**Background**

We distribute radio-controlled models through hobby shops and online. Our customers fly indoors and in calm, dry weather outdoors. Those who have learnt on simple helicopters want a small one that also flies upside down. We need a six-channel flybarless micro helicopter of the 130 class.

The maker builds small radio-controlled models. Assembly is by hand at benches, and its milling machines have few free hours.

**Goals**

- Fly upright and inverted with equal control.
- Full-climb thrust of at least 1.7 times the flying weight.
- Hold its heading in full climb, also near the end of the pack.
- Power of 45 W at 7.4 V, and a flight of 0.09 h (5.4 minutes).
- Change the pack by hand, without tools.
- Replace a broken blade or the landing gear with a screwdriver and a hex key, leaving drive and controls alone.
- Survive a flat drop of 0.3 m onto its landing gear.

**Constraints**

- Volume: 20,000 a year.
- Price to us: at most 55 US dollars, without transmitter, pack and canopy. We reopen it every year.
- Mass: at most 135 g with the pack, without the canopy.
- Rotor: at most 340 mm across.
- It must fit a box of 320 x 80 x 110 mm inside, and come out ready to fly without tools. The canopy is packed apart.
- Pack: our two-cell 7.4 V, 600 mAh pack, 61.5 x 18 x 12 mm and 33 g, with an XT30 plug.
- Balance: within 4 mm of the main shaft, fore and aft, with the pack in.
- Canopy: our 5 g shell pushes onto four pegs. Two have their tips 32 mm apart, 31.6 mm ahead of the main shaft and 33.6 mm above the ground. The other two are 30 mm apart, 2.2 mm behind the shaft and 60 mm up.

## Design

## What the flying asks

With the canopy, I plan on 125 g, or 1.23 N. The climb target then asks 2.1 N. Two 130 mm blades on bolts 22.5 mm out give a 305 mm rotor. At a governed 3,900 rpm and 12° of pitch I estimate 2.5 N of lift for 0.04 N m of shaft torque; hovering takes about 0.02 N m.

The hardest load is the blades' own pull. On a full 8.4 V pack the motor's free speed gives 4,300 × 8.4 / 7.2 = 5,020 rpm. A 4.3 g blade centred 82 mm out then pulls 0.0043 × 0.082 × 525² = 97 N. I design the head for 100 N a side.

## Choices that set the layout

| Question | Chosen | Rejected, and why |
|---|---|---|
| Main drive | 11.5 g outrunner, 7.2:1 gear | Direct drive needs seven times the torque. Motor mass follows torque, so some 80 g of the 135 g allowed |
| Tail | Own 5 g motor, fixed propeller | A belt and pitch-changing tail adds a 4.3 g servo, pulleys and a slider to buy and fit |
| Hub and grips | Die-cast, machined on their fits | Milling from bar costs five times as much here and uses scarce machine hours |
| Blade pull | Three radial bearings in a row | A thrust bearing is one more bought part in each grip, and needs room there |
| Turning the swashplate | Two jointed followers | Pitch links have a ball at each end, so they would lean before they drove it round |

The motor, pack and boards sit ahead of the shaft to balance the tail. The tail axis lies 191 mm back, which leaves 18 mm between the main rotor's tips and the 40 mm tail propeller.

## One moulding holds the gear mesh

The frame's deck carries both the motor's pilot hole and the lower shaft bearing, 16.4 mm apart. Nobody sets the mesh at the bench; 0.12 mm of backlash takes up the moulding's scatter.

The rotor drive is rated at 0.05 N m and 0.12 N m peak. At the motor that is 6.9 and 16.7 mN m. At 2.2 mN m per ampere the peak takes 7.5 A, against the motor's 10 A. The peak tooth force is 0.12 / 0.0144 = 8.3 N. At the tip of an acetal tooth 2.4 mm wide, 0.9 mm high and 0.75 mm thick at its root, that gives 8.3 × 0.9 × 6 / (2.4 × 0.75²) = 33 MPa, about half of acetal's yield. The teeth's fatigue life beside a warm motor is still to be tested.

The 3 mm shaft runs in two bearings with their middles 19.2 mm apart. The gear's hub bears on the lower one and takes the lift in upright flight; a collar above the upper one takes it in inverted flight, and limits the end play.

## A head whose hub never feels the blade pull

One 1.99 mm spindle runs through the hub in two O-rings. Each grip pulls on three 2 x 5 x 2 bearings, and these, through a stepped washer, on an M1.2 end screw. The two pulls cancel in the spindle, which leaves the cast hub lift, torque and the rotor's tilting moment. The screw has the smallest section: 100 N / 0.73 mm² = 137 MPa, against 640 MPa yield for class 8.8.

Each blade turns on one bolt. With the head set across the boom, both blades fold back, which the box demands: unfolded along the boom, the craft would be 363 mm long.

## Pitch from three servos

Horns of 5.5 mm swinging 40° give ±3.5 mm. Full collective of 12° takes 8.5 × sin 12° = 1.8 mm. Adding 6° of cyclic takes another 1.6 mm at the outer balls, so the controller limits cyclic to 6° there. At mid-collective it allows 10°.

A spinning blade resists pitch with about 0.0043 × 0.0042² × 408² × 0.29 = 3.7 mN m at 18°, or 0.4 N at its arm. Each servo's rated 0.03 N m gives 5.5 N at the horn.

A slotted guide stops the outer ring from turning. It is open at the top, so the finished swashplate is lowered in.

## Holding the nose straight

Full collective asks 0.04 / 0.191 = 0.21 N at the tail. I estimate 0.27 N from the propeller at 7.4 V and 0.23 N on a flat pack. The boom is a 5 x 4 mm carbon tube; tongues at both ends keep the tail upright.

## Pieces, materials and processes

| Pieces | Material | Process, and what it asks |
|---|---|---|
| Frame, servo mount, tail holder, follower arms | PA6-GF30 | Moulded; draft, and slides for cross openings |
| Main blades | PA6-GF30 | Moulded from the root, so fibres run along the span |
| Landing gear, tail propeller | PA6 | Moulded; unfilled, to bend before it breaks |
| Main gear, horns, ball sockets, follower links | Acetal | Moulded; snap eyes stretch under 5% |
| Outer swash ring | PBT-GF30 | Moulded; lugs staked over its bearing |
| Tail fin, sensor cover | ABS | Moulded |
| Hub, grips | Aluminium A380 | Die-cast, then reamed, drilled and tapped; grips also slotted |
| Inner ring, collar | Aluminium 6061-T6 | Turned |
| Shaft, spindle | 42CrMo4 | Turned, hardened, ground |
| Stepped washers | 42CrMo4 | Turned from tempered bar |
| Pinion | Brass C360 | Turned, hobbed, broached |
| Spacers, follower bushes | Brass C360 | Turned |
| Circuit boards | FR4 | Etched, reflowed |
| Ball studs | Stainless 304 | Headed, rolled |
| Rods | Stainless 304 | Wire, cut or bent, threaded |

Motors, servos, bearings, boom, pack strap, plugs and screws are bought.

## Pack, boards and wires

The pack slides in from behind to a stop in the nose. A foam pad presses it down with 12 N, and it slides at about 8 N, or 25 times its weight. A hook-and-loop strap closes the bay behind it. The speed controller and flight board stack above it on two screws. At 45 W the pack gives 6.1 A; plug and fuse are rated 15 A. The tail motor's pair runs inside the boom. Servo leads gather at one tie beside the tower, and no wire crosses a moving joint.

## Building and mending

The order is frame, motor, shaft with mount, servos, gear, swashplate, head, tail, boards, landing gear, blades, pack and strap. The shaft is pushed into the upper bearing on the bench, over a tube that backs the bearing's inner ring. A blade comes off with one bolt; the landing gear with four screws, once the pack is out.

## Check against the brief

- Rotor 305 mm, of 340 mm allowed: met.
- Box: met; about 276 x 65 x 93 mm folded, in 320 x 80 x 110 mm. The blades swing out by hand.
- Mass: estimated at 120 g without canopy, against 135 g; to be weighed.
- Power and time: 45 W for 0.09 h takes 4.05 Wh of the pack's nominal 4.44 Wh. To be tested: only 9% is left, the controller slows the rotor under 3.3 V a cell, and a worn pack holds less. Power stays open: with 8.9 W for the tail motor and the 5 V rail's full 10 W, 26 W still falls to the main motor, rated at 25 W. It needs a stronger motor, unless the buyer means 45 W as a peak; we have yet to ask.
- Climb: 2.5 / 1.23 = 2.0 times the weight, estimated; to be tested.
- Inverted flight: met in pitch range, 12° each way, with symmetric blades.
- Heading: to be tested. The margin on a flat pack is only about a tenth.
- Balance: estimated within 2 mm; to be tested.
- Pack fit and change without tools: met, with 18.8 mm between the walls for the 18 mm pack. The foam's grip depends on its keeping its spring, and tired foam alone could let the pack slide out in flight. So an 8 mm hook-and-loop strap crosses between the landing gear's rails, 0.2 mm behind the pack. Its ends loop round the rails, between two teeth under each that keep it from sliding, and it peels open from below by hand.
- Canopy pegs: met; tips 32 mm apart in front and 30 mm behind, 33.6 and 60 mm up.
- Repairs: met. A plain blade bolt would need a fresh drop of thread locker at each refit; if that were forgotten, it could work loose and free the blade. So the bolt has a nylon patch, and a new one comes with each spare blade.
- 0.3 m drop: to be tested.
- Price: not costed; quotes at 20,000 a year must be summed against 55 US dollars before release. Cast head parts, the simple tail and the fixed gear mesh serve it.

Two more weak spots remain. The grip bearings carry up to 33 N each endwise if they share evenly, so their life needs testing. If they broke up, the end screw's 3 mm head alone would slip through the outer rings' 4 mm bore, and blade and grip would fly off together. So a stepped washer sits under each head. Its 4.6 mm rim stays 0.2 mm clear of the outer ring in flight, but can't pass through it. Caught at 100 N, the 0.4 mm rim bends over an arm of 0.65 mm: 100 × 0.65 × 6 / (π × 3 × 0.4²) = 260 MPa, under a third of tempered 42CrMo4's yield. There is no freewheel, so the rotor drags the motor round when power is cut. Whether customers want power-off landings, which need a one-way bearing in the main gear, is a question still to put to the buyer.

design.py (build123d, millimetres) builds the pieces and their assembly, and ends with product, the parts list, where each made piece names the folder of its shop programs. Its other words: bodies: what moves as one, the first standing still; joins: how the copies of a body hold; joints: a tree, each at 0 in the pose drawn; loops: pins that close a linkage; couples: gears, screws, belts and cables; cables: drawn only; order: each copy with the way it comes from, and how far; show: about six seconds of the product at work; yearly: how many are made in a year; spec: the ratings, loads, sizes and flows of such a product; drives: what moves each axis; balances: it walks, flies, swims or balances. Part 1 of 3:

FILE: design.py
"""Flybarless six-channel micro helicopter of the 130 class, canopy off. x forward, y left, z up; the main shaft is the z axis."""
from math import acos, atan2, cos, degrees, hypot, pi, radians, sin, sqrt, tan

from build123d import *


# ---- Axes and pose
ROTOR_D, HUB_Z, BOLT_R = 305, 86, 22.5
AZIMUTH, PITCH, HORN_UP = 31, 5, 7
BOOM_X, BOOM_Z, BOOM_RISE, TAIL_ARM = -35, 47.5, 3, 156  # the socket's mouth, the boom's slope, mouth to tail axis
SWASH_Z, INNER_R, OUTER_R, OUTER_DROP = 72.4, 6.6, 12, 4.3
SERVO_SWING, FOLD = 40, 100  # 12 degrees of collective pitch and 10 of cyclic each way; at full collective the controller allows 6 of cyclic

# ---- Moulding and screws
WALL, DRAFT, SHUT_OFF = 1.2, 1, 3  # edges along which a mould's halves shut on each other lean by SHUT_OFF or more
SCREW_D, PILOT_D, CLEAR_D, BOSS_D = 1.4, 1.1, 1.5, 3.4  # thread-forming screws
BOLT_D, BOLT_PITCH, BOLT_HOLE, BOLT_L = 1.6, 0.35, 1.65, 8
THREAD_BLANK = BOLT_D - 0.65 * BOLT_PITCH
PRESS, WIDE_PRESS, METAL_PRESS, RING_PRESS = 0.05, 0.08, 0.01, 0.02  # interference on the diameter: seats in plastic to 6 and over 8, reamed or broached in metal, turned in metal
LEAD_IN = 0.3

# ---- Main drive
MODULE, GEAR_TEETH, PINION_TEETH, SHIFT, BACKLASH = 0.4, 72, 10, 0.3, 0.12  # the backlash takes up the scatter of the moulded centre distance
MOTOR_X = MODULE * (GEAR_TEETH + PINION_TEETH) / 2
GEAR_Z, GEAR_W, GEAR_RIM_R, GEAR_HUB_D, SPOKES = 31.3, 2.4, 12.4, 7, 8
SPOKE_W, SPOKE_RIB, SPOKE_STEP = 2.4, 1, 1.1  # a flat spoke, the rib beneath it, and the height at which they meet
PINION_Z, PINION_W = 30.7, 3
MOTOR_D, MOTOR_H, MOTOR_BOLTS, MOTOR_PILOT = 17, 14, 9, 5.3
MOTOR_SHAFT = 2
PINION_BORE = MOTOR_SHAFT - METAL_PRESS
SHAFT_D, SHAFT_FIT, SHAFT_Z0, SHAFT_Z1, GEAR_PIN_Z, HEAD_PIN_Z = 3, 0.02, 27.8, 84, 29.6, 78.8
GEAR_FLAT, GEAR_STOP_Z, SCREW_FLAT, SCREW_FLAT_W = 1.1, 31.8, 1.3, 3  # the shaft's flats for the gear and the set screw, from its axis
SPIGOT_D, SPIGOT_Z, SPIGOT_FLAT, KEY_PLAY = 2.4, 82.2, 0.7, 0.03  # the shaft's top end clocks the hub and carries it at the cross bolt's height
MAIN_BEARING = (3, 6, 2.5)  # MR63ZZ: bore, outside, width
LOWER_BEARING_Z, MOUNT_Z0, MOUNT_Z1 = 35.3, 53.7, 57
COLLAR_D, COLLAR_H, COLLAR_NOSE, COLLAR_NOSE_D = 7, 4, 0.4, 4

# ---- Frame, cradle and landing gear
DECK_Z, DECK_R, POST_X, POST_SPIGOT = 36.8, 10.3, 5.6, 0.7
CURB_T, CURB_H, CURB_DROP, BOARD_REST_X = 1.1, 2.6, 1.2, 26.3  # ribs that carry the nose, and posts under the flight board
BULKHEAD_X, BULKHEAD_LEAN = -19.8, SHUT_OFF
SOCKET_D, SOCKET_L, SOCKET_DEPTH, CLAMP_SLIT, CLAMP_RIB, CLAMP_AT = 7.2, 14.3, 12, 1.1, 2, (3, -5.3)
BAY_X, BAY_Z, BAY_TILT, BAY_HALF, BAY_LEAN, BAY_WALL = 32.5, 15.8, 4, 9.4, 0.6, 1.1  # a point of the floor, its slope, half its width
BAY_LEAD_IN, MOUTH_LEAN, HOOP_CORNER = 0.5, 9, 1
HOOPS, NOSE_X, RIM_Z, BAND_Z = ((29.6, 35.2), (47.4, 51.2)), 53, 33.2, 30.4
NOSE_TIP, STOP_HALF, STOP_Z = 63, 3.6, 25.6  # the nose's tip reaches down as the pack's stop
FRONT_PEG = (31.6, 33.6, 16)  # for the canopy: x, z and the y of its end
CRADLE_WINDOW = [(17, 32), (33.2, 32, 1), (33.2, 27, 1.5), (28, 26, 3), (23.6, 28.5), (17, 28.5)]
STRUT_Z, STRUT_T, STRUT_W, TRACK, SKID_W = 31, 2, 3.6, 58, 1.8
STRUTS = ((-17.6, -9.8), (21.3, 28))  # x of the cross member, x of its feet
HEAD_NOTCH = 3.1  # the front screws' heads are sunk, away from the pack
STRUT_SCREWS = ((STRUTS[0][0], 4.5, STRUT_Z), (STRUTS[1][0], 5.6, STRUT_Z + STRUT_T))  # x, y and the frame's face
SKID = [(-23, 0, 0.6), (44.5, 0, 6), (49.4, 3.6, 0.4), (40.6, 4.2, 0.3), (39.8, 1.6), (-23, 1.6, 0.6)]
RAIL_Z, RAIL_H, REAR_HOOP = 24.2, 2.8, (15.8, 18.6)
STRAP, STRAP_X = (8, 1), -7.9  # the pack strap's width and thickness, and its rear edge
PACK, PACK_X = (61.5, 18, 12), 1
FOAM, FOAM_RAMP, FOAM_SQUEEZE, FOAM_SEAT_TOP = (10, 8, 4.5), (3, 1.6), 1.4, 32  # the pad presses with 12 N, and the pack slides at 8 N; its ramp faces the pack as it comes in

# ---- Servos: a servo's z is its output axis, with 0 in the middle of the horn's arm
SERVO_L, SERVO_T, SERVO_OFFSET, LUG_PITCH = 20, 8.3, 5.5, 24
SERVO_FOOT, LUG_FACE, SERVO_TOP, SERVO_CAP, LUG_T = -23.5, -10, -6, -2.5, 1
SERVO_POST, SIDE_R, SIDE_Z, REAR_X, REAR_Z = 4.2, 7.5, 53.5, -14, 55.4
HORN_R, HORN_T, HORN_EYE, HORN_WAIST, HORN_THROAT, SPLINE_D = 5.5, 1.2, 3.2, 0.81, 0.5, 3
ROD_D, ROD_BEND, ROD_STEP, ROD_TAIL, ROD_TOP = 0.8, 1, 2.8, 2, 3.6
ROD_PITCH, ROD_THREAD, SOCKET_TAP = 0.2, 3.1, 2.7  # M0.8: half turns of a socket level the swashplate and track the blades
GUIDE_X, GUIDE_T, GUIDE_TOP, GUIDE_FOOT, GUIDE_SLOT, GUIDE_PIN, GUIDE_HALF = -9.5, 1, 74.6, 63.4, 3.4, 3.2, 3.7
GUIDE_RIB = (1.2, 2.55, 3.4)  # its depth, and from y to y
CANOPY_POST = (-2.2, 15)

# ---- Head and swashplate
BALL_D, BALL_PLAY, NECK_D, STUD_REACH, STUD_COLLAR, SLOT = 2.6, 0.01, 1.2, 1.6, 2.1, (0.4, 0.5)
STUD_THREAD, LONG_THREAD, BALL_TOP, NECK_L = 1.95, 3.2, 1, 0.6
EYE_D, EYE_T, SOCKET_SHANK = 4.2, 1.2, 6
EYE_LIP = 0.38  # from the ball's centre to the lip that it snaps past, which stretches by under 5 per cent
HUB_D, HUB_HALF, STEM_D, STEM_FLAT, STEM_Z0, STEM_Z1, BUTTON_D, BUTTON_Z, BUTTON_SPOT = 6, 9.3, 5, 2.2, 77, 81.2, 11, 92.6, 2
HUB_DRILL, HUB_DRILLED = 2.8, 5.9  # before the shaft's bore is reamed
SPINDLE_D, SPINDLE_SCREW, SPINDLE_TAP, DAMPER_SEAT, DAMPER_DEPTH, HUB_BORE = 1.99, 1.2, 3.5, 3.8, 0.9, 2.6  # ground to a slip fit in its bearings
GRIP_BEARING, GRIP_BEARINGS, SPACER_D, SPACER_BORE, SPACER_L = (2, 5, 2), 3, 3, 2.05, 1.2  # open MR52, ring against ring, so that they share the blade's pull
GRIP_SEAT = HUB_HALF + SPACER_L
GRIP_STACK = GRIP_SEAT + GRIP_BEARINGS * GRIP_BEARING[2]
CATCH_D, CATCH_T, CATCH_STEP, CATCH_BORE = 4.6, 0.4, 0.2, 1.25  # the washer's rim is too wide for the bearings' outer rings, and its step keeps it clear of them
SPINDLE_HALF, SPINDLE_PITCH, SPINDLE_EDGE = GRIP_STACK, 0.25, 0.1
GRIP_X0, GRIP_STEP, GRIP_SLOT, GRIP_X1, GRIP_D, FORK_D, FORK_H = 9.6, 14.5, 17.8, 26.3, 6.6, 7.2, 6.8
GRIP_LIP_D, FORK_BORE, GRIP_CORE = 4.3, 5.1, (3.2, 4.8)  # the shoulder's hole, the bearings' free way through the fork, and both as cast
PITCH_ARM, ARM_T, ARM_BOSS, ARM_TAP = 8.5, 3, 4.2, 2.5
EAR_BOSS = (3.6, 1.4)  # under the lower ear, for the blade bolt's thread
FORK_GAP, ROOT_T, ROOT_R = 3, 2.96, 4
BLADE_PULL = 100  # newtons, at the motor's free speed on a full pack; 59 at the governed 3900 rpm
BLADE_LAND = 0.6  # a trailing edge that fills
BLADE_L = ROTOR_D / 2 - BOLT_R
BLADE_ROWS = ((3, -3.9, 3.9, 2.9), (15, -4.4, 11.6, 2.4), (BLADE_L - 7, -4.2, 9.6, 1.9), (BLADE_L - 3.6, -2.8, 9.5, 1.7), (BLADE_L, 6, 9.4, 1.1))  # from the bolt: leading edge, trailing edge, thickness
PIVOT_BEARING, SWASH_BEARING, SWASH_SHOULDER = (3, 6, 2), (6, 10, 2.5), -2.8  # the shoulder keeps the outer ring's lugs below the links' eyes, which circle over them
PIVOT_SEAT, SLEEVE_D = PIVOT_BEARING[1] - RING_PRESS, SWASH_BEARING[0] - 0.03  # the sleeve leaves room for retaining compound
FLANGE_D, FLANGE_TOP, SHOULDER_D, SLEEVE_BORE, SLEEVE_END, RING_D, RING_H = 10.5, 1.5, 7, 5.3, -4.4, 13, 3.3
SLEEVE_MOUTH, SLEEVE_FLARE = 5.5, 0.4  # the sleeve's bore opens at its end, and clears the shaft to 15 degrees of tilt
STAKE, STAKE_LAP = (0.6, 2, 0.3), 0.4  # three lugs, staked hot over the swash bearing's outer ring: thickness, width, height as staked, and their lap
FOLLOWER_ARM, FOLLOWER_LINK, KNUCKLE_D, KNUCKLE_T, CHEEK, PIN_D, PIN_L = 7.8, 6.3, 2.4, 1.3, 1.25, 1, 4  # the knee is bent by 55 degrees at the lowest collective, and by 25 with the servos on their own stops
BUSH_D, BUSH_L, FOLLOWER_BOSS, PIVOT_PLAY, END_PLAY = 2.3, 1.2, 3.8, 0.06, 0.1  # the arms swing on bushes that the cross bolt clamps

# ---- Tail: x along the boom, 0 on the motor's axis
BOOM_D, BOOM_BORE, BOOM_END = 5, 4, 10
BOOM_KEY, KEY_FLAT = 2, 0.8  # each end of the boom is cut away below a flat, and the tongue that is left keeps the tail upright
TAIL_MOTOR_D, TAIL_MOTOR_L, TAIL_MOTOR_Y, TAIL_SHAFT, TAIL_GRIP = 8.5, 20, -6.6, 1, 5
CAGE_D, CAGE_END, CAGE_WINDOWS, HOLDER_NECK, HOLDER_X1 = 10.6, 12.4, ((-5.4, 2.4), (4, 10.8)), 9.5, 15.6
KEEPER_AT, KEEPER_HEAD = (4, -4), 4  # a screw whose head laps the motor's rear face, against the propeller's thrust
TAIL_JOINT, LEAD_Z = (7.2, 8.4), -0.7  # the plug and socket of the motor's short lead, and the height of its window
POCKET_X, LEAD_WINDOW = 5.2, (5.4, 10.5, 1.1, 0.3)  # behind the boom's end the long lead's plug turns out through a window: the pocket's floor; from x, to x, half its height, its corners
FIN_T, FIN_SCREWS, FIN_SADDLE, LUG_W = 1.2, ((13.8, 8), (14.4, -6)), (15.8, 32), 3
PROP_D, PROP_Y, PROP_HUB, PROP_CAP = 40, -11.5, (3.6, 3), 0.8
PROP_ROWS = ((1, 2.6, 1.2, 26), (5, 7, 1, 24), (PROP_D / 2, 5, 0.8, 17))  # radius, chord, thickness, angle

# ---- Boards
BOARD_T, ESC_Z, STACK_GAP, STACK_SPACER = 0.8, 35.2, 7.5, 3
FLIGHT_Z = ESC_Z + BOARD_T + STACK_GAP
ESC_X0, ESC_X1, ESC_HALF, STACK_SCREW, STACK_HOLE = 31, 53.6, 12, (42.6, 9.7), 1.6
POWER_PADS, PHASE_X, PHASE_YS = ((38.9, -10), (36, -10)), 51.7, (-4.6, 0, 4.6)  # flat pads beneath the board: plus and minus; the motor's three wires
FLIGHT_X0, FLIGHT_X1, FLIGHT_HALF, FLIGHT_CORNER = 25.6, 54.6, 11.5, (4, 2)
HEADERS, HEADER_PITCH, HEADER_SOCKET_H = ((48.6, -8.5, 4), (34.2, 8.5, 3)), 2, 4.5  # x, y and pins: four for the pack's rail, three for throttle and 5 V
HEADER_PIN, HEADER_HOLE, HEADER_TAIL = 0.5, 0.8, 2.4  # the tails stand inside the cradle's walls
COVER_X, COVER_W, COVER_H, PEG_D, PEG_HOLE, PEG_AT = 43.2, 15, 7, 1.2, 1.3, 7.1
SOCKET_X, SERVO_SOCKETS, TAIL_SOCKET, PLUG_PITCH, SOCKET_H = 28.6, (-8.3, -2.6, 3.1), 8.3, 1.25, 4.2
RADIO = (50, 62, 6)  # from x, to x, half its width
XT30_AT, XT30_L, BALANCE_AT = (37.5, 15.5, 23), (6, 10), (8, 14.5, 17.5)
TIE_AT = (5, -9.6, 42.6)


# ---- Sketch helpers
def outline(plane, corners):
    """A polygon on the plane; a corner (a, b, r) is rounded."""
    with BuildSketch(plane) as sketch:
        area = sum(p[0] * q[1] - p[1] * q[0] for p, q in zip(corners, [*corners[1:], corners[0]]))
        Polygon(*[c[:2] for c in (corners if area > 0 else corners[::-1])], align=None)
        for c in corners:
            if len(c) > 2:
                fillet(sketch.vertices().sort_by_distance((c[0], c[1], 0))[0], c[2])
    return sketch.sketch


def discs(plane, d, *centres):
    with BuildSketch(plane) as sketch:
        with Locations(*(centres or [(0, 0)])):
            Circle(d / 2)
    return sketch.sketch


def panel(plane, a0, a1, b0, b1, r=0):
    return outline(plane, [(a, b, r) if r else (a, b) for a, b in ((a0, b0), (a1, b0), (a1, b1), (a0, b1))])


def both_sides(half):
    """Corners (a, b) completed by their mirror images in b = 0."""
    return [*half, *[(c[0], -c[1], *c[2:]) for c in reversed(half) if c[1]]]


def left_and_right(half):
    """Corners (a, b) completed by their mirror images in a = 0."""
    return [*half, *[(-c[0], *c[1:]) for c in reversed(half) if c[0]]]


def level(z):
    return Plane.XY.offset(z)


def side_view(y):
    """Sketches in (x, z); extrudes toward -y."""
    return Plane.XZ.offset(-y)


def front_view(x):
    """Sketches in (y, z); extrudes toward +x."""
    return Plane.YZ.offset(x)


def slope(angle):
    return tan(radians(angle))


def gear_outline(plane, teeth, shift, backlash):
    """Involute teeth of 20 degrees, one of them on +x."""
    pitch_r, pressure = MODULE * teeth / 2, radians(20)
    base, tip, root = pitch_r * cos(pressure), pitch_r + MODULE * (1 + shift), pitch_r - MODULE * (1.25 - shift)
    involute = lambda a: tan(a) - a
    half = lambda r: (MODULE * (pi / 2 + 2 * shift * tan(pressure)) - backlash) / (2 * pitch_r) + involute(pressure) - involute(acos(min(base / r, 1)))
    polar = lambda r, a: (r * cos(a), r * sin(a))
    start, edges = max(base, root), []
    radii = (start, 0.6 * start + 0.4 * tip, tip)
    for k in range(teeth):
        a, following = 2 * pi * k / teeth, 2 * pi * (k + 1) / teeth
        edges += [Edge.make_three_point_arc(*[polar(r, a + s * half(r)) for r in radii]) for s in (-1, 1)]
        edges.append(Edge.make_line(polar(tip, a - half(tip)), polar(tip, a + half(tip))))
        edges.append(Edge.make_line(polar(root, a + half(root)), polar(root, following - half(root))))
        if start > root:
            edges += [Edge.make_line(polar(root, a + s * half(root)), polar(start, a + s * half(root))) for s in (-1, 1)]
    face = Face(Wire(edges))
    return plane * (face if face.normal_at().Z > 0 else -face)


def aerofoil(plane, lead, trail, thick, land=0.4):
    """A symmetric four-digit section along the plane's x, with a land at its trailing edge."""
    height = lambda t: 5 * (thick - 0.3 * land) * (0.2969 * sqrt(t) - 0.126 * t - 0.3516 * t**2 + 0.2843 * t**3 - 0.1036 * t**4) + land / 2 * t
    steps = (0.02, 0.08, 0.2, 0.38, 0.58, 0.8, 1)
    upper = [Vector(lead + (trail - lead) * t, height(t)) for t in steps]
    points = [*upper[::-1], Vector(lead, 0), *[Vector(p.X, -p.Y) for p in upper]]
    curve = Edge.make_spline(points, parameters=[*[-sqrt(t) for t in steps[::-1]], 0, *[sqrt(t) for t in steps]])
    return plane * Face(Wire([curve, Edge.make_line(points[-1], points[0])]))


def tapped_hole(plane, d, pitch, depth):
    """A blind thread along the plane's normal, with the drilled run-out and point beyond it."""
    core, drilled = (d - pitch) / 2, depth + 2 * pitch
    with BuildPart() as hole:
        revolve(outline(Plane(plane.origin, x_dir=plane.x_dir, z_dir=-plane.y_dir), [(0, 0), (d / 2, 0), (d / 2, depth), (core, depth), (core, drilled), (0, drilled + 0.6 * core)]), Axis(plane.origin, plane.z_dir))
    return hole.part


def lead_in(at, into, d):
    """The chamfer at the mouth of a bore."""
    return Solid.make_cone(d / 2 + LEAD_IN, d / 2 - 0.05, LEAD_IN + 0.05, Plane(at, z_dir=into))


# ---- Places
BOOM = Pos(BOOM_X, 0, BOOM_Z) * Rot(0, BOOM_RISE, 0)
TAIL = BOOM * Pos(-TAIL_ARM, 0, 0)
BAY = Pos(BAY_X, 0, BAY_Z) * Rot(0, -BAY_TILT, 0)
LUGS = (LUG_PITCH / 2 - SERVO_OFFSET, -LUG_PITCH / 2 - SERVO_OFFSET)
SIDE_SERVOS = [Location(Plane((SIDE_R * cos(radians(60)), s * SIDE_R * sin(radians(60)), SIDE_Z), x_dir=(s * cos(radians(60)), sin(radians(60)), 0), z_dir=(sin(radians(60)), -s * cos(radians(60)), 0))) for s in (1, -1)]
REAR_SERVO = Location(Plane((REAR_X, -SERVO_OFFSET, REAR_Z), x_dir=(0, 0, 1), z_dir=(1, 0, 0)))
SERVOS = [*SIDE_SERVOS, REAR_SERVO]  # left, right, rear
HORNS = [servo * Rot(0, 0, turn) for servo, turn in zip(SERVOS, (HORN_UP, 180 - HORN_UP, HORN_UP - 90))]
SWASH = Pos(0, 0, SWASH_Z)
OUTER_ARMS = (60, -60, 180)
HEADS = [Rot(0, 0, AZIMUTH + turn) for turn in (0, 180)]
GRIPS = [head * Pos(0, 0, HUB_Z) * Rot(-PITCH, 0, 0) for head in HEADS]


def point(place, x=0, y=0, z=0):
    return (place * Pos(x, y, z)).position


def way(place, x=0, y=0, z=0):
    return point(place, x, y, z) - place.position


def servo_plan(r, w):
    """A point of the plan at r along the left swash arm and w along the left servo's axis."""
    p = point(SIDE_SERVOS[0], r - SIDE_R, 0, w)
    return p.X, p.Y


def bay_floor(x):
    return BAY_Z + (x - BAY_X) * slope(BAY_TILT)


def bay_side(z):
    return BAY_HALF + (z - BAY_Z) * slope(BAY_LEAN)


def pack_front(z):
    return BAY_X + (PACK_X + PACK[0] - BAY_X) / cos(radians(BAY_TILT)) - (z - BAY_Z) * slope(BAY_TILT)


def bulkhead_face(z):
    return BULKHEAD_X - (z - DECK_Z) * slope(BULKHEAD_LEAN)


def hanging(top, foot, across):
    """The place of a link whose origin is at top, whose -z points at foot, and whose x is nearest to across."""
    up = (top - foot).normalized()
    return Location(Plane(top, x_dir=across - up * across.dot(up), z_dir=up))


OUTER_BALLS = [point(SWASH * Rot(0, 0, a), OUTER_R, 0, -OUTER_DROP) for a in OUTER_ARMS]
HORN_EYES = [point(horn, HORN_R) for horn in HORNS]
ROD_DROPS = [sqrt((ball - eye).length ** 2 - (ROD_STEP / 2) ** 2) for ball, eye in zip(OUTER_BALLS, HORN_EYES)]
RODS = [hanging(ball, eye, -way(servo, z=1)) * Rot(0, degrees(atan2(ROD_STEP / 2, drop)), 0) for ball, eye, servo, drop in zip(OUTER_BALLS, HORN_EYES, SERVOS, ROD_DROPS)]
ROD_SOCKETS = [rod * Rot(0, 0, turn) for rod, turn in zip(RODS, (-90, 90, 0))]
ARM_BALLS = [point(grip, y=-PITCH_ARM) for grip in GRIPS]
PITCH_BALLS = [point(head * SWASH, y=-INNER_R) for head in HEADS]
PITCH_LINK = (ARM_BALLS[0] - PITCH_BALLS[0]).length
PITCH_TOPS = [hanging(top, foot, way(head, -1)) for top, foot, head in zip(ARM_BALLS, PITCH_BALLS, HEADS)]
PITCH_FEET = [hanging(foot, top, way(head, y=-1)) for top, foot, head in zip(ARM_BALLS, PITCH_BALLS, HEADS)]
FOLLOWER_BALLS = [point(head * SWASH, INNER_R) for head in HEADS]
_reach = hypot(INNER_R, HEAD_PIN_Z - SWASH_Z)
_arm_up = degrees(acos((FOLLOWER_ARM**2 + _reach**2 - FOLLOWER_LINK**2) / (2 * FOLLOWER_ARM * _reach)) - atan2(HEAD_PIN_Z - SWASH_Z, INNER_R))
FOLLOWER_ARMS = [head * Pos(0, 0, HEAD_PIN_Z) * Rot(0, -_arm_up, 0) for head in HEADS]
KNEES = [point(arm, FOLLOWER_ARM) for arm in FOLLOWER_ARMS]


# ---- Airframe
CRADLE_RIM = [(19, DECK_Z), (27, DECK_Z), (30.6, ESC_Z), (33.6, ESC_Z), (34.8, RIM_Z), (48.6, RIM_Z), (50, ESC_Z), (NOSE_X, ESC_Z)]
CRADLE_FOOT = [(NOSE_X, BAND_Z), (52.6, 26), *[(x, bay_floor(x) - BAY_WALL) for x in HOOPS[1][::-1]], (45.6, 26.2, 3.5), (38, 25.6, 3.5),
               *[(x, bay_floor(x) - BAY_WALL) for x in HOOPS[0][::-1]], (27, 22, 3), (23.6, 24)]
LEAD_WAY_Z = point(BOOM, SOCKET_DEPTH).Z


def lug_seat(servo, y):
    return Plane(servo * Pos(0, y, LUG_FACE))


def lead_way():
    """Half the section of the cored way through the boom socket, which lets the tail lead pass."""
    return outline(level(LEAD_WAY_Z), [(BOOM_X - 1, 0), (BOOM_X - 1, 1.85), (BULKHEAD_X + 1.4, 1.7), (BULKHEAD_X + 1.4, 0)])


def key_way(plane, grow=0, drop=0):
    """The section of the pocket for the boom's tongue."""
    with BuildSketch(plane) as pocket:
        Circle(BOOM_D / 2 + KEY_PLAY + grow)
        add(panel(Plane.XY, -BOOM_D, BOOM_D, KEY_FLAT - KEY_PLAY - grow - drop, BOOM_D), mode=Mode.INTERSECT)
    return pocket.sketch


def frame_key_way():
    """The pocket is cored level from the rear, so its floor lies at the height of the tongue's tip."""
    with BuildPart() as core:
        for x, grow in ((BULKHEAD_X + 1.4, 0), (BOOM_X - 1, 0.16)):
            add(key_way(Plane((x, 0, LEAD_WAY_Z), x_dir=(0, 1, 0), z_dir=(1, 0, 0)), grow, BOOM_KEY * slope(BOOM_RISE)))
        loft()
    return core.part


def hoop_floor(x0, x1):
    """A floor under the pack, with a ramp at its rear edge."""
    low = lambda x: bay_floor(x) - BAY_WALL
    with BuildPart() as floor:
        extrude(outline(side_view(0), [(x0, low(x0)), (x1, low(x1)), (x1, bay_floor(x1)), (x0 + 2 * BAY_LEAD_IN, bay_floor(x0 + 2 * BAY_LEAD_IN)), (x0, bay_floor(x0) - BAY_LEAD_IN)]), BAY_HALF + 0.5, both=True)
    return floor.part


def hoop_corners():
    """What the chamfers take off the hoops' lower corners."""
    y, z = BAY_HALF + BAY_WALL - HOOP_CORNER, -BAY_WALL
    with BuildPart() as corners:
        for s in (1, -1):
            extrude(outline(Plane(BAY * Location(Plane.YZ)), [(s * (y - 1), z - 1), (s * (y + 2), z - 1), (s * (y + 2), z + 2)]), BAY_X, both=True)
    return corners.part


def canopy_peg(x, z, root, end):
    """Half the section of a peg with a bulb at its end; it stands along y."""
    s = 1 if end > 0 else -1
    return outline(level(z), [(x, root), (x + 1, root), (x + 0.9, end - s * 2.2), (x + 1.4, end - s * 1.5, 0.5), (x + 1.2, end, 0.6), (x, end)])


def curb(z, x0, x1):
    """The ribs along the deck's edges, from the bearing boss round the motor, between x0 and x1."""
    with BuildSketch(level(z)) as ribs:
        for inset, mode in ((0, Mode.ADD), (CURB_T, Mode.SUBTRACT)):
            add(discs(Plane.XY, 2 * (DECK_R - inset), (MOTOR_X, 0)), mode=mode)
            add(outline(Plane.XY, both_sides([(0, 4 - inset), (12.5, DECK_R - 0.8 - inset)])), mode=mode)
        add(panel(Plane.XY, x0, x1, -DECK_R - 1, DECK_R + 1), mode=Mode.INTERSECT)
    return ribs.sketch


def frame_body():
    """The frame as it is moulded."""
    under, bore = DECK_Z - WALL, MAIN_BEARING[1]
    side = [*CRADLE_RIM, *CRADLE_FOOT, (23.6, 30), (19, 32), (15.4, 34.8), (15.4, DECK_Z)]
    with BuildPart() as frame:
        # Battery cradle: two side plates that lean out, two hoop floors, and the pegs for the canopy
        extrude(outline(side_view(0), side), 12, both=True)
        extrude(outline(front_view(0), left_and_right([(bay_side(z) + BAY_WALL, z) for z in (10, 40)])), 60, mode=Mode.INTERSECT)
        extrude(outline(front_view(0), left_and_right([(bay_side(z), z) for z in (10, 40)])), 60, mode=Mode.SUBTRACT)
        extrude(outline(side_view(0), CRADLE_WINDOW), 12, both=True, mode=Mode.SUBTRACT)
        for x0, x1 in HOOPS:
            add(hoop_floor(x0, x1))
        add(hoop_corners(), mode=Mode.SUBTRACT)
        x, z, end = FRONT_PEG
        for s in (1, -1):
            revolve(canopy_peg(x, z, s * (bay_side(z) + 0.5), s * end), Axis((x, 0, z), (0, 1, 0)))
        for height in (ESC_Z - RIM_Z + 0.2, -3):
            extrude(discs(level(RIM_Z - 0.2), BOSS_D, *both_sides([STACK_SCREW])), height, taper=DRAFT)
        extrude(discs(level(ESC_Z), PILOT_D, *both_sides([STACK_SCREW])), -4.6, mode=Mode.SUBTRACT)
        # Nose: a band across the cradle, two that run together ahead of it, and the stop for the pack
        wall = bay_side(BAND_Z)
        extrude(panel(level(RIM_Z), NOSE_X - BAY_WALL, NOSE_X, -wall - 0.5, wall + 0.5), BAND_Z - RIM_Z)
        for s in (1, -1):
            band = [(NOSE_X - 0.6, wall + 0.2), (NOSE_X - 0.6, wall + BAY_WALL - 0.1), (NOSE_X + 0.6, wall + BAY_WALL - 0.1), (NOSE_TIP - 0.2, STOP_HALF - 0.2), (NOSE_TIP - 1.2, STOP_HALF - 1), (NOSE_X, wall - 0.1)]
            extrude(outline(level(RIM_Z), [(x, s * y) for x, y in band]), BAND_Z - RIM_Z)
        loft([panel(level(z), pack_front(z), NOSE_TIP - inset, inset - STOP_HALF, STOP_HALF - inset) for z, inset in ((STOP_Z, 0.15), (RIM_Z, 0))])
        # Deck: motor seat, lower bearing, posts for the side servos, feet for the landing gear
        extrude(outline(level(under), both_sides([(BULKHEAD_X - WALL / 2, 7), (-15.5, 7), (-13, 5), servo_plan(1.5, LUG_FACE), servo_plan(SIDE_R, LUG_FACE), servo_plan(SIDE_R, LUG_FACE + SERVO_POST), (3, 5.5), (12.5, DECK_R - 0.8), (19, DECK_R - 0.2), (23.4, DECK_R - 0.2)])), WALL)
        extrude(discs(level(under), 2 * DECK_R, (MOTOR_X, 0)), WALL)
        extrude(discs(level(under), MOTOR_PILOT, (MOTOR_X, 0)), WALL, mode=Mode.SUBTRACT)  # the motor's pilot sets the mesh
        add(lead_in((MOTOR_X, 0, DECK_Z), (0, 0, -1), MOTOR_PILOT), mode=Mode.SUBTRACT)
        extrude(discs(level(under), 2.1, *both_sides([(MOTOR_X, MOTOR_BOLTS / 2)])), WALL, mode=Mode.SUBTRACT)
        extrude(curb(DECK_Z, 0, MOTOR_X + 0.6), CURB_H)
        extrude(curb(under, 3, MOTOR_X + 3), -CURB_DROP)
        for s in (1, -1):
            rest = lambda z, half, inset: panel(level(z), BOARD_REST_X - half, BOARD_REST_X + 0.7 - inset / 2, *sorted(s * (bay_side(DECK_Z) + t) for t in (inset, BAY_WALL - inset)))
            loft([rest(DECK_Z, 2, 0.02), rest(FLIGHT_Z, 0.6, 0.12)])
        for servo in SIDE_SERVOS:
            extrude(panel(lug_seat(servo, LUGS[1]), -BOSS_D / 2, BOSS_D / 2, -1.5, 1.5), SERVO_POST)
        for x, y, z in STRUT_SCREWS:
            extrude(discs(level(z), BOSS_D, (x, y), (x, -y)), under - z, taper=-DRAFT)
            extrude(panel(level(under), x - 0.5, x + 0.5, -y, y), -2.2)
        # Tower: two posts with gussets, and a spine to the bulkhead
        revolve(outline(Plane.XZ, [(0, LOWER_BEARING_Z), (4.1, LOWER_BEARING_Z), (4.2, DECK_Z), (4.1, LOWER_BEARING_Z + 3.3), (0, LOWER_BEARING_Z + 3.3)]), Axis.Z)
        for x in (POST_X, -POST_X):
            extrude(discs(level(MOUNT_Z0 + POST_SPIGOT), BOSS_D, (x, 0)), DECK_Z - MOUNT_Z0 - POST_SPIGOT, taper=-0.6)
            loft([panel(level(DECK_Z), x - 0.6, x + 0.6, -4.8, 4.8), panel(level(48), x - 0.45, x + 0.45, -1.4, 1.4)])
            extrude(discs(level(MOUNT_Z0 + POST_SPIGOT), PILOT_D, (x, 0)), -4.2, mode=Mode.SUBTRACT)
        loft([panel(level(DECK_Z), BULKHEAD_X - 0.5, -POST_X, -0.7, 0.7), panel(level(43), BULKHEAD_X - 0.5, -POST_X, -0.6, 0.6), panel(level(51), -POST_X - 2, -POST_X, -0.5, 0.5)], ruled=True)
        extrude(discs(level(LOWER_BEARING_Z), bore - PRESS), MAIN_BEARING[2], mode=Mode.SUBTRACT)
        extrude(discs(level(LOWER_BEARING_Z), bore - 1), 4, mode=Mode.SUBTRACT)
        add(lead_in((0, 0, LOWER_BEARING_Z), (0, 0, 1), bore), mode=Mode.SUBTRACT)
        # Bulkhead with the rear servo's yoke
        wall = Plane((BULKHEAD_X, 0, DECK_Z), x_dir=(0, 1, 0), z_dir=(1, 0, slope(BULKHEAD_LEAN)))
        lug_z, notch = REAR_Z - DECK_Z, SERVO_L / 2 + 0.2
        extrude(outline(wall, left_and_right([(7, -WALL), (7.4, 8), (LUG_PITCH / 2 + 1.5, lug_z - 4.5), (LUG_PITCH / 2 + 1.7, lug_z + 1.4), (notch + 0.1, lug_z + 1.4), (notch, lug_z - SERVO_T / 2 - 0.1)])), -WALL)
        for s in (1, -1):
            extrude(panel(front_view(REAR_X + LUG_FACE), s * (LUG_PITCH / 2 - 1.6), s * (LUG_PITCH / 2 + 1.6), REAR_Z - 1.5, REAR_Z + 1.3), 3)
            extrude(discs(front_view(REAR_X + LUG_FACE), PILOT_D, (s * LUG_PITCH / 2, REAR_Z)), 5, mode=Mode.SUBTRACT)
        # Boom socket: slit beneath, drawn shut by a screw through two ribs
        mouth = Plane(BOOM * Location(Plane.YZ))
        extrude(discs(mouth, SOCKET_D), SOCKET_L)
        root, outer = point(BOOM, SOCKET_L).X, CLAMP_SLIT / 2 + CLAMP_RIB
        loft([panel(level(38), root - 1, root, 0.2 - outer, outer - 0.2), panel(level(40.4), BOOM_X + 0.8, root, 0.15 - outer, outer - 0.15), panel(level(45.4), BOOM_X + 0.1, root, -outer, outer)], ruled=True)
        screw_x, screw_z = point(BOOM, CLAMP_AT[0]).X, point(BOOM, CLAMP_AT[0], 0, CLAMP_AT[1]).Z
        loft([panel(level(z), screw_x - half, screw_x + half, 1, y) for z, half, y in ((screw_z - 1.6, 1.7, SOCKET_D / 2 - 0.15), (BOOM_Z - 0.6, 1.8, SOCKET_D / 2 - 0.03))])  # takes the clamp screw's thread
        loft([panel(level(37), BOOM_X - 1, root - 1.6, -CLAMP_SLIT / 2 - 0.15, CLAMP_SLIT / 2 + 0.15), panel(level(46), BOOM_X - 1, root - 1.8, -CLAMP_SLIT / 2, CLAMP_SLIT / 2)], mode=Mode.SUBTRACT)
        revolve(lead_way(), Axis((0, 0, LEAD_WAY_Z), (1, 0, 0)), mode=Mode.SUBTRACT)
        add(frame_key_way(), mode=Mode.SUBTRACT)
        extrude(discs(Plane(BOOM * Location(Plane.XZ)), CLEAR_D, CLAMP_AT), 4, mode=Mode.SUBTRACT)
        extrude(discs(Plane(BOOM * Location(Plane.XZ)), PILOT_D, CLAMP_AT), -4, mode=Mode.SUBTRACT)
        for x, y, z in STRUT_SCREWS:
            extrude(discs(level(z), PILOT_D, (x, y), (x, -y)), 4.2, mode=Mode.SUBTRACT)
    return frame.part


def make_main_frame():
    r = BOOM_D / 2
    with BuildPart() as frame:
        add(frame_body())
        revolve(outline(Plane(BOOM), [(-1, 0), (-1, r), (SOCKET_DEPTH, r), (SOCKET_DEPTH + 0.6 * r, 0)]), Axis(BOOM.position, way(BOOM, 1)), mode=Mode.SUBTRACT)
        add(lead_in(BOOM.position, way(BOOM, 1), BOOM_D), mode=Mode.SUBTRACT)
        for servo in SIDE_SERVOS:
            extrude(discs(lug_seat(servo, LUGS[1]), PILOT_D), SERVO_POST + 0.2, mode=Mode.SUBTRACT)
    return frame.part


WING = [(GUIDE_X + 0.1, 3), servo_plan(-1.5, LUG_FACE), servo_plan(SIDE_R + BOSS_D / 2, LUG_FACE), servo_plan(SIDE_R + BOSS_D / 2, LUG_FACE + SERVO_POST),
        servo_plan(SIDE_R - BOSS_D / 2, LUG_FACE + SERVO_POST), servo_plan(3, LUG_FACE + 1.6), (GUIDE_X + GUIDE_T, 3)]


def guide_slot():
    # Open at the top, so that the finished swashplate is lowered in
    half = GUIDE_SLOT / 2
    return outline(front_view(GUIDE_X), left_and_right([(half, GUIDE_FOOT - half, half - 0.1), (half, GUIDE_TOP - 0.8), (half + LEAD_IN, GUIDE_TOP)]))


def mount_body():
    """The servo mount as it is moulded."""
    bore, lug_z, front = MAIN_BEARING[1], SIDE_Z + LUGS[0], GUIDE_X + GUIDE_T
    with BuildPart() as mount:
        # Upper bearing block, located on the tower's two posts
        extrude(outline(level(MOUNT_Z0), both_sides([(GUIDE_X + 0.4, 2.4), (0, 4.3, 8), (POST_X + 2.6, 2, 1.8)])), MOUNT_Z1 - MOUNT_Z0, taper=DRAFT)
        # Swashplate guide
        loft([panel(level(MOUNT_Z0), GUIDE_X, front + 0.2, 0.3 - GUIDE_HALF, GUIDE_HALF - 0.3), panel(level(lug_z + 1.5), GUIDE_X, front + 0.1, -GUIDE_HALF, GUIDE_HALF),
              panel(level(GUIDE_TOP - 3), GUIDE_X, front - 0.02, 0.2 - GUIDE_HALF, GUIDE_HALF - 0.2), panel(level(GUIDE_TOP), GUIDE_X, front - 0.1, 1 - GUIDE_HALF, GUIDE_HALF - 1)], ruled=True)
        depth, y0, y1 = GUIDE_RIB
        for y in (y1, -y0):
            extrude(outline(side_view(y), [(GUIDE_X + 0.2, MOUNT_Z0 + 1), (GUIDE_X - depth, MOUNT_Z1 + 1), (GUIDE_X - depth, lug_z + 5.5), (GUIDE_X + 0.2, GUIDE_TOP - 3)]), y1 - y0)
        extrude(guide_slot(), 2, mode=Mode.SUBTRACT)
        # Wings to the side servos' upper lugs, with the canopy posts
        for s in (1, -1):
            extrude(outline(level(lug_z - 1.5), [(x, s * y) for x, y in WING]), 3)
            x, y = CANOPY_POST
            revolve(canopy_peg(x, lug_z, s * 11, s * y), Axis((x, 0, lug_z), (0, 1, 0)))
        extrude(discs(level(MOUNT_Z1), bore - PRESS), -MAIN_BEARING[2], mode=Mode.SUBTRACT)
        extrude(discs(level(MOUNT_Z1), bore - 1), -4, mode=Mode.SUBTRACT)
        add(lead_in((0, 0, MOUNT_Z1), (0, 0, -1), bore), mode=Mode.SUBTRACT)
        extrude(discs(level(MOUNT_Z0), BOSS_D + 0.06, (POST_X, 0), (-POST_X, 0)), POST_SPIGOT, mode=Mode.SUBTRACT)
        extrude(discs(level(MOUNT_Z1), CLEAR_D, (POST_X, 0), (-POST_X, 0)), -4, mode=Mode.SUBTRACT)
    return mount.part


def make_servo_mount():
    with BuildPart() as mount:
        add(mount_body())
        for servo in SIDE_SERVOS:
            extrude(discs(lug_seat(servo, LUGS[0]), PILOT_D), SERVO_POST, mode=Mode.SUBTRACT)
    return mount.part


def arch(inset):
    """The landing gear's arch in (y, z), from the left foot over the top, so far inside its outer face."""
    return left_and_right([(TRACK / 2 + 1 - inset * 1.05, 0), (20 - inset * 0.85, 28.8 - inset * 0.65, 7 - inset), (11, STRUT_Z - inset, 6 - inset)])


def head_notch(s):
    x, y, z = STRUT_SCREWS[1]
    return panel(level(z - STRUT_T), x - STRUT_W / 2, x + STRUT_W / 2, s * y - HEAD_NOTCH / 2, s * y + HEAD_NOTCH / 2)


FOAM_X = STRUTS[1][0] - STRUT_W / 2


def foam_seat(x):
    """The height of the pad's seat, which slopes as the pack does."""
    return bay_floor(x) + (PACK[2] + FOAM[2] - FOAM_SQUEEZE) / cos(radians(BAY_TILT))


def foam_shelf(z):
    """The side view of what lies between the pad's seat and the height z."""
    x0, x1 = FOAM_X, FOAM_X + FOAM[0]
    return outline(side_view(0), [(x0, z), (x1, z), (x1, foam_seat(x1)), (x0, foam_seat(x0))])


def hoop_front(z):
    """The front edge of the rear hoop's legs."""
    return REAR_HOOP[1] + (z - bay_floor(REAR_HOOP[1])) * slope(SHUT_OFF)


def hoop_mouth(z):
    """Where the lead-in on the rear hoop's legs ends."""
    return REAR_HOOP[0] + 0.6 - (z - bay_floor(REAR_HOOP[0])) * slope(MOUTH_LEAN)


RAIL_END_Z = STRUT_Z - STRUT_T + 0.4
STRAP_STOP = [(x + dx, RAIL_Z - dz) for x in (STRAP_X - 1.4, STRAP_X + STRAP[0]) for dx, dz in ((0, 0), (0.1, 1.2), (1.3, 1.2), (1.4, 0))]  # teeth under the rail, behind and ahead of the pack strap
RAIL_TOP = [(STRUTS[1][0] - 1.65, RAIL_END_Z), (STRUTS[1][0] - 4.2, RAIL_Z + RAIL_H, 1), (STRUTS[0][0] + 3.8, RAIL_Z + RAIL_H, 1), (STRUTS[0][0] + 1.65, RAIL_END_Z)]


def make_landing_gear():
    with BuildPart() as gear:
        # Two arches; their legs rake forward and flare into the skids
        for top, foot in STRUTS:
            rake = lambda y: top + (foot - top) * min(max(y - 18.5, 0) / 10, 1)
            edge = lambda s: [(rake(y) + s * half, y) for y, half in ((12, STRUT_W / 2), (18.5, STRUT_W / 2), (26.4, 1), (28.5, 1), (30.4, 1))]
            plan = both_sides(edge(1)[::-1]) + both_sides(edge(-1)[::-1])[::-1]
            lean = lambda z: [(x + (0.3 - z * 0.012) * (1 if k < len(plan) / 2 else -1), y) for k, (x, y) in enumerate(plan)]
            apex = rake(26.6)
            with BuildPart():
                loft([outline(level(z), lean(z)) for z in (0.6, STRUT_Z + 1)], ruled=True)
                extrude(outline(side_view(0), [(foot - 7, 0.6), (foot + 7, 0.6), (foot + 7, 1.5), (foot + 1.5, 2.1, 3.5), (apex + 0.5, 8), (apex - 0.5, 8), (apex - 1.5, 2.1, 3.5), (foot - 7, 1.5)]), 31, both=True)
                extrude(outline(front_view(top), arch(0)), 20, both=True, mode=Mode.INTERSECT)
                extrude(outline(front_view(top), arch(STRUT_T)), 20, both=True, mode=Mode.SUBTRACT)
        for s in (1, -1):
            # Skid with its raised toe
            extrude(outline(side_view(s * TRACK / 2), SKID), SKID_W / 2, both=True)
            # Rail beside the pack, and a leg of the rear hoop
            rear, front = STRUTS[0][0], STRUTS[1][0]
            with BuildPart():
                x0, x1 = REAR_HOOP
                extrude(outline(side_view(s * 9.6), [(rear - 1.4, RAIL_END_Z), (rear + 0.4, RAIL_Z, 3), *STRAP_STOP, (x0 - 1.4, RAIL_Z, 1), (x0, bay_floor(x0) - BAY_WALL), (x1, bay_floor(x1) - BAY_WALL), (x1, bay_floor(x1)),
                                                     (hoop_front(RAIL_Z + 2.4), RAIL_Z + 2.4), (front + 1.5, RAIL_Z + 3), (front + 1.6, RAIL_END_Z), *RAIL_TOP]), 2, both=True)
                extrude(outline(front_view(-24), [(s * (bay_side(z) + t), z) for t, z in ((0, 10), (WALL, 10), (WALL, 32), (0, 32))]), 50, mode=Mode.INTERSECT)
                mouth = lambda z: outline(level(z), [(hoop_mouth(z) + dx, s * (bay_side(z) + dy)) for dx, dy in ((-2, -0.5), (1, -0.5), (-2, 2 * BAY_LEAD_IN))])
                loft([mouth(bay_floor(x0) - 2), mouth(RAIL_Z + 0.3)], mode=Mode.SUBTRACT)  # the bay's lead-in
        add(hoop_floor(*REAR_HOOP))
        add(hoop_corners(), mode=Mode.SUBTRACT)
        # The front cross member steps up over its screws' heads, and carries the shelf for the pad
        x, y, z = STRUT_SCREWS[1]
        for s in (1, -1):
            extrude(panel(level(STRUT_Z), x - 1.7, x + 1.7, s * y - HEAD_NOTCH / 2 - STRUT_T, s * y + HEAD_NOTCH / 2 + STRUT_T), z - STRUT_Z)
            extrude(head_notch(s), -STRUT_T, mode=Mode.SUBTRACT)
        half = y - HEAD_NOTCH / 2
        extrude(foam_shelf(FOAM_SEAT_TOP), half, both=True)
        extrude(foam_shelf(STRUT_Z - STRUT_T - 1), half, both=True, mode=Mode.SUBTRACT)
        for x, y, z in STRUT_SCREWS:
            extrude(discs(level(z), CLEAR_D, (x, y), (x, -y)), -STRUT_T, mode=Mode.SUBTRACT)
    return gear.part


def make_sensor_cover():
    with BuildPart() as cover:
        extrude(panel(Plane.XY, -COVER_W / 2, COVER_W / 2, -COVER_W / 2, COVER_W / 2, 0.8), COVER_H, taper=DRAFT)
        fillet(cover.edges().group_by(Axis.Z)[-1], 0.4)
        inner = COVER_W / 2 - WALL
        with BuildPart(mode=Mode.SUBTRACT) as hollow:
            extrude(panel(Plane.XY, -inner, inner, -inner, inner), COVER_H - WALL, taper=DRAFT)
            fillet(hollow.edges() - hollow.edges().group_by(Axis.Z)[0], WALL / 2)  # inside corners
        corners = [(-PEG_AT, -PEG_AT), (PEG_AT, PEG_AT)]
        extrude(discs(Plane.XY, 2.6, *corners), COVER_H - 0.6, taper=DRAFT)
        extrude(discs(Plane.XY, 1.8, (COVER_W / 2 - 0.2, 0)), 2.4, taper=DRAFT)
        extrude(discs(Plane.XY, PEG_D, *corners), -BOARD_T)  # locating pegs
    return cover.part


def header_row(pins):
    return [((k - (pins - 1) / 2) * HEADER_PITCH, 0) for k in range(pins)]


def stack_holes():
    """What both boards have in line: the holes for the two screws, and for the headers' tails."""
    with BuildSketch() as holes:
        add(discs(Plane.XY, STACK_HOLE, *both_sides([STACK_SCREW])))
        add(discs(Plane.XY, HEADER_HOLE, *[(x + along, y) for x, y, pins in HEADERS for along, _ in header_row(pins)]))
    return holes.sketch


def make_esc_board():
    with BuildPart() as board:
        extrude(panel(Plane.XY, ESC_X0, ESC_X1, -ESC_HALF, ESC_HALF), BOARD_T)
        extrude(stack_holes(), BOARD_T, mode=Mode.SUBTRACT)
    return board.part


FLIGHT_OUTLINE = [(FLIGHT_X0, -FLIGHT_HALF), (FLIGHT_X1 - FLIGHT_CORNER[0], -FLIGHT_HALF), (FLIGHT_X1, FLIGHT_CORNER[1] - FLIGHT_HALF), (FLIGHT_X1, FLIGHT_HALF), (FLIGHT_X0, FLIGHT_HALF)]
PEG_HOLES = [(COVER_X + s * PEG_AT, s * PEG_AT) for s in (1, -1)]


def make_flight_board():
    with BuildPart() as board:
        extrude(outline(Plane.XY, FLIGHT_OUTLINE), BOARD_T)
        extrude(discs(Plane.XY, PEG_HOLE, *PEG_HOLES), BOARD_T, mode=Mode.SUBTRACT)
        extrude(stack_holes(), BOARD_T, mode=Mode.SUBTRACT)
    return board.part


# ---- Main drive
SET_SCREW_Z = MOUNT_Z1 + (COLLAR_H + COLLAR_NOSE) / 2
SHAFT_FLATS = ((GEAR_FLAT, SHAFT_Z0, GEAR_STOP_Z), (SCREW_FLAT, SET_SCREW_Z - SCREW_FLAT_W / 2, SET_SCREW_Z + SCREW_FLAT_W / 2), (SPIGOT_FLAT, SPIGOT_Z, SHAFT_Z1))


def make_main_shaft():
    r, spigot = SHAFT_D / 2, SPIGOT_D / 2
    with BuildPart() as shaft:
        revolve(outline(Plane.XZ, [(0, SHAFT_Z0), (r - LEAD_IN, SHAFT_Z0), (r, SHAFT_Z0 + LEAD_IN), (r, SPIGOT_Z - LEAD_IN), (spigot, SPIGOT_Z), (spigot, SHAFT_Z1 - LEAD_IN), (spigot - LEAD_IN, SHAFT_Z1), (0, SHAFT_Z1)]), Axis.Z)
        for flat, z0, z1 in SHAFT_FLATS:
            extrude(panel(side_view(-flat), -r, r, z0, z1), r, mode=Mode.SUBTRACT)
        extrude(discs(side_view(0), CLEAR_D, (0, GEAR_PIN_Z)), r, both=True, mode=Mode.SUBTRACT)
        extrude(discs(side_view(0), BOLT_HOLE, (0, HEAD_PIN_Z)), r, both=True, mode=Mode.SUBTRACT)
    return shaft.part


def d_hole(z, d, flat):
    """A round hole with a flat toward -y, for one of the shaft's ends."""
    with BuildSketch(level(z)) as hole:
        Circle(d / 2)
        add(panel(Plane.XY, -d, d, -flat - KEY_PLAY, d), mode=Mode.INTERSECT)
    return hole.sketch


def make_main_gear():
    hub, top = GEAR_HUB_D / 2, GEAR_Z + GEAR_W
    with BuildPart() as gear:
        extrude(gear_outline(level(GEAR_Z), GEAR_TEETH, -SHIFT, BACKLASH), GEAR_W)
        extrude(discs(level(GEAR_Z), 2 * GEAR_RIM_R), GEAR_W, mode=Mode.SUBTRACT)
        for width, height in ((SPOKE_W, GEAR_W - SPOKE_STEP - 0.3), (SPOKE_RIB, 0.1 - SPOKE_STEP)):
            with BuildSketch(level(GEAR_Z + SPOKE_STEP)):
                with PolarLocations((hub + GEAR_RIM_R) / 2, SPOKES):
                    Rectangle(GEAR_RIM_R - hub + 1, width)
            extrude(amount=height)
        revolve(outline(Plane.XZ, [(0, SHAFT_Z0), (hub - 0.1, SHAFT_Z0), (hub, GEAR_Z), (hub, top), (2.4, top + 0.4), (2, LOWER_BEARING_Z), (0, LOWER_BEARING_Z)]), Axis.Z)
        extrude(d_hole(SHAFT_Z0, SHAFT_D + SHAFT_FIT, GEAR_FLAT), GEAR_STOP_Z - SHAFT_Z0, mode=Mode.SUBTRACT)
        extrude(discs(level(GEAR_STOP_Z), SHAFT_D + SHAFT_FIT), LOWER_BEARING_Z - GEAR_STOP_Z, mode=Mode.SUBTRACT)
        add(lead_in((0, 0, LOWER_BEARING_Z), (0, 0, -1), SHAFT_D - 0.2), mode=Mode.SUBTRACT)
        # The cross screw's seat, and the hole in which it forms its thread on both sides of the shaft
        extrude(panel(side_view(0.5 - hub), -2, 2, SHAFT_Z0, GEAR_Z - 0.2), 1, mode=Mode.SUBTRACT)
        extrude(discs(side_view(0), PILOT_D, (0, GEAR_PIN_Z)), hub, both=True, mode=Mode.SUBTRACT)
    return gear.part


def make_pinion():
    with BuildPart() as pinion:
        extrude(gear_outline(Plane.XY, PINION_TEETH, SHIFT, 0), PINION_W)
        extrude(discs(Plane.XY, PINION_BORE), PINION_W, mode=Mode.SUBTRACT)
        add(lead_in((0, 0, PINION_W), (0, 0, -1), PINION_BORE), mode=Mode.SUBTRACT)
    return pinion.part

def make_collar():
    r, bore = COLLAR_D / 2, (SHAFT_D + SHAFT_FIT) / 2
    with BuildPart() as collar:
        revolve(outline(Plane.XZ, [(bore, 0), (COLLAR_NOSE_D / 2, 0), (COLLAR_NOSE_D / 2, COLLAR_NOSE), (r - 0.3, COLLAR_NOSE), (r, COLLAR_NOSE + 0.3), (r, COLLAR_H - 0.3), (r - 0.3, COLLAR_H), (bore, COLLAR_H)]), Axis.Z)
        extrude(discs(Plane.YZ, 2, (0, (COLLAR_H + COLLAR_NOSE) / 2)), r, mode=Mode.SUBTRACT)  # M2
    return collar.part


# ---- Rotor head
# Hub and grips are die-cast and machined on their fits, since milling them from bar costs five times as much at this number
def damper_core(s):
    """Half the section of a damper's seat, and of the bore in which the spindle floats."""
    floor = s * (HUB_HALF - DAMPER_DEPTH)
    return outline(Plane.XY, [(0, 0), (0, HUB_BORE / 2 - 0.2), (floor, HUB_BORE / 2), (floor, DAMPER_SEAT / 2), (s * HUB_HALF, DAMPER_SEAT / 2), (s * HUB_HALF, 0)])


def shaft_core():
    """The core in the hub's stem; its tip leaves the pocket for the shaft's spigot."""
    foot = STEM_Z0 - HUB_Z
    with BuildPart() as core:
        extrude(d_hole(foot, SPIGOT_D + 2 * KEY_PLAY, SPIGOT_FLAT), SHAFT_Z1 - STEM_Z0)
        extrude(discs(level(foot), HUB_DRILL - 0.1), HUB_DRILLED - 0.3, taper=DRAFT)
    return core.part


def hub_body():
    """The hub as it is cast; origin on the spindle's axis, which is x."""
    r, top, foot, step = HUB_D / 2, BUTTON_Z - HUB_Z, STEM_Z0 - HUB_Z, STEM_Z1 - HUB_Z
    with BuildPart() as hub:
        revolve(outline(Plane.XY, [(-HUB_HALF, 0), (-HUB_HALF, r), (-4, r), (-2.5, r + 0.3), (2.5, r + 0.3), (4, r), (HUB_HALF, r), (HUB_HALF, 0)]), Axis.X)
        revolve(outline(Plane.XZ, [(0, foot), (STEM_D / 2, foot), (STEM_D / 2, step), (2.8, step), (2.8, 0), (1.8, 2.6), (1.8, top - 2), (BUTTON_D / 2, top - 1.7, 0.3), (BUTTON_D / 2, top - 0.6, 0.4), (2, top), (0, top)]), Axis.Z)
        for s in (1, -1):
            revolve(damper_core(s), Axis.X, mode=Mode.SUBTRACT)
            extrude(panel(side_view(s * STEM_FLAT), -r, r, foot, step), -s, mode=Mode.SUBTRACT)  # seats of the followers' bushes
        add(shaft_core(), mode=Mode.SUBTRACT)
    return hub.part


def make_rotor_hub():
    foot, bore, drill = STEM_Z0 - HUB_Z, (SHAFT_D + SHAFT_FIT) / 2, HUB_DRILL / 2
    end, top, spot = foot + HUB_DRILLED, BUTTON_Z - HUB_Z, BUTTON_SPOT / 2
    with BuildPart() as hub:
        add(hub_body())
        revolve(outline(Plane.XZ, [(0, foot), (bore, foot), (bore, end - 0.5), (drill, end - 0.5), (drill, end), (0, end + 0.6 * drill)]), Axis.Z, mode=Mode.SUBTRACT)
        add(lead_in((0, 0, foot), (0, 0, 1), SHAFT_D), mode=Mode.SUBTRACT)
        extrude(discs(side_view(0), BOLT_HOLE, (0, HEAD_PIN_Z - HUB_Z)), HUB_D / 2, both=True, mode=Mode.SUBTRACT)
        revolve(outline(Plane.XZ, [(0, top), (spot, top), (spot, top - 0.2), (0, top - 0.2 - 0.6 * spot)]), Axis.Z, mode=Mode.SUBTRACT)  # the button's centre
    return hub.part


def grip_core():
    """Half the section of the core that leaves the bearing bore as cast."""
    lip, bore = GRIP_CORE[0] / 2, GRIP_CORE[1] / 2
    return outline(Plane.XY, [(GRIP_X0, 0), (GRIP_X0, lip), (GRIP_SEAT + 0.3, lip), (GRIP_SEAT + 0.3, lip + 0.15), (GRIP_X1, bore), (GRIP_X1, 0)])


def grip_body():
    """The grip as it is cast; origin at the rotor's centre, span along x, leading side toward -y."""
    r, fork, boss = GRIP_D / 2, FORK_D / 2, STUD_REACH + ARM_BOSS
    with BuildPart() as grip:
        revolve(outline(Plane.XY, [(GRIP_X0, 0), (GRIP_X0, HUB_D / 2), (GRIP_X0 + 0.3, r), (GRIP_STEP, r), (GRIP_STEP + 0.6, fork), (GRIP_X1 - 1, fork), (GRIP_X1, fork - 0.4), (GRIP_X1, 0)]), Axis.X)
        extrude(panel(front_view(GRIP_X0), -FORK_D, FORK_D, -FORK_H / 2, FORK_H / 2), GRIP_X1, mode=Mode.INTERSECT)
        arm = outline(Plane.XY, [(GRIP_X0 + 0.1, -2), (GRIP_X0 + 0.1, -3.6), (boss - 0.4, 1.3 - PITCH_ARM), (boss - 0.4, -1.3 - PITCH_ARM), (boss + 0.6, -1.3 - PITCH_ARM), (GRIP_X0 + 3.2, -4), (GRIP_X0 + 3.6, -2)])
        extrude(arm, ARM_T / 2 - 0.3, both=True, taper=3)
        extrude(discs(front_view(STUD_REACH), ARM_T + 0.2, (-PITCH_ARM, 0)), ARM_BOSS)
        extrude(discs(level(-FORK_H / 2 - EAR_BOSS[1]), EAR_BOSS[0], (BOLT_R, 0)), EAR_BOSS[1] + 0.6, taper=-3)
        revolve(grip_core(), Axis.X, mode=Mode.SUBTRACT)
    return grip.part


def make_blade_grip():
    with BuildPart() as grip:
        add(grip_body())
        extrude(panel(side_view(0), GRIP_SLOT, GRIP_X1, -FORK_GAP / 2, FORK_GAP / 2), FORK_D, both=True, mode=Mode.SUBTRACT)
        extrude(discs(front_view(GRIP_SEAT), GRIP_BEARING[1] - METAL_PRESS), GRIP_X1, mode=Mode.SUBTRACT)  # bearing bore
        extrude(discs(front_view(GRIP_STACK + LEAD_IN), FORK_BORE), GRIP_X1, mode=Mode.SUBTRACT)
        add(lead_in((GRIP_X1, 0, 0), (-1, 0, 0), FORK_BORE), mode=Mode.SUBTRACT)
        extrude(discs(front_view(GRIP_X0), GRIP_LIP_D), 2, mode=Mode.SUBTRACT)
        extrude(discs(Plane.XY, BOLT_HOLE, (BOLT_R, 0)), FORK_H, mode=Mode.SUBTRACT)
        extrude(discs(Plane.XY, BOLT_D, (BOLT_R, 0)), -FORK_H, mode=Mode.SUBTRACT)  # M1.6; the bolt, which its nylon patch locks, is drawn up until the blade folds stiffly
        add(tapped_hole(Plane((STUD_REACH, -PITCH_ARM, 0), z_dir=(1, 0, 0)), BOLT_D, BOLT_PITCH, ARM_TAP), mode=Mode.SUBTRACT)
    return grip.part


def make_spindle():
    """Along z, from its middle."""
    r = SPINDLE_D / 2
    with BuildPart() as spindle:
        revolve(outline(Plane.XZ, both_sides([(0, SPINDLE_HALF), (r - SPINDLE_EDGE, SPINDLE_HALF), (r, SPINDLE_HALF - LEAD_IN)])), Axis.Z)
        for s in (1, -1):  # M1.2
            add(tapped_hole(Plane((0, 0, s * SPINDLE_HALF), z_dir=(0, 0, -s)), SPINDLE_SCREW, SPINDLE_PITCH, SPINDLE_TAP), mode=Mode.SUBTRACT)
    return spindle.part


def sleeve(bore, outside, length):
    with BuildPart() as part:
        extrude(discs(Plane.XY, outside), length)
        extrude(discs(Plane.XY, bore), length, mode=Mode.SUBTRACT)
    return part.part


def make_spacer():
    return sleeve(SPACER_BORE, SPACER_D, SPACER_L)


def make_catch_washer():
    """Along z, outward from the last grip bearing: a foot on its inner ring, then the rim that holds the grip if the bearings break up."""
    bore, foot, rim, top = CATCH_BORE / 2, SPACER_D / 2, CATCH_D / 2, CATCH_STEP + CATCH_T
    with BuildPart() as washer:
        revolve(outline(Plane.XZ, [(bore, 0), (foot, 0), (foot, CATCH_STEP), (rim, CATCH_STEP), (rim, top), (bore, top)]), Axis.Z)
    return washer.part
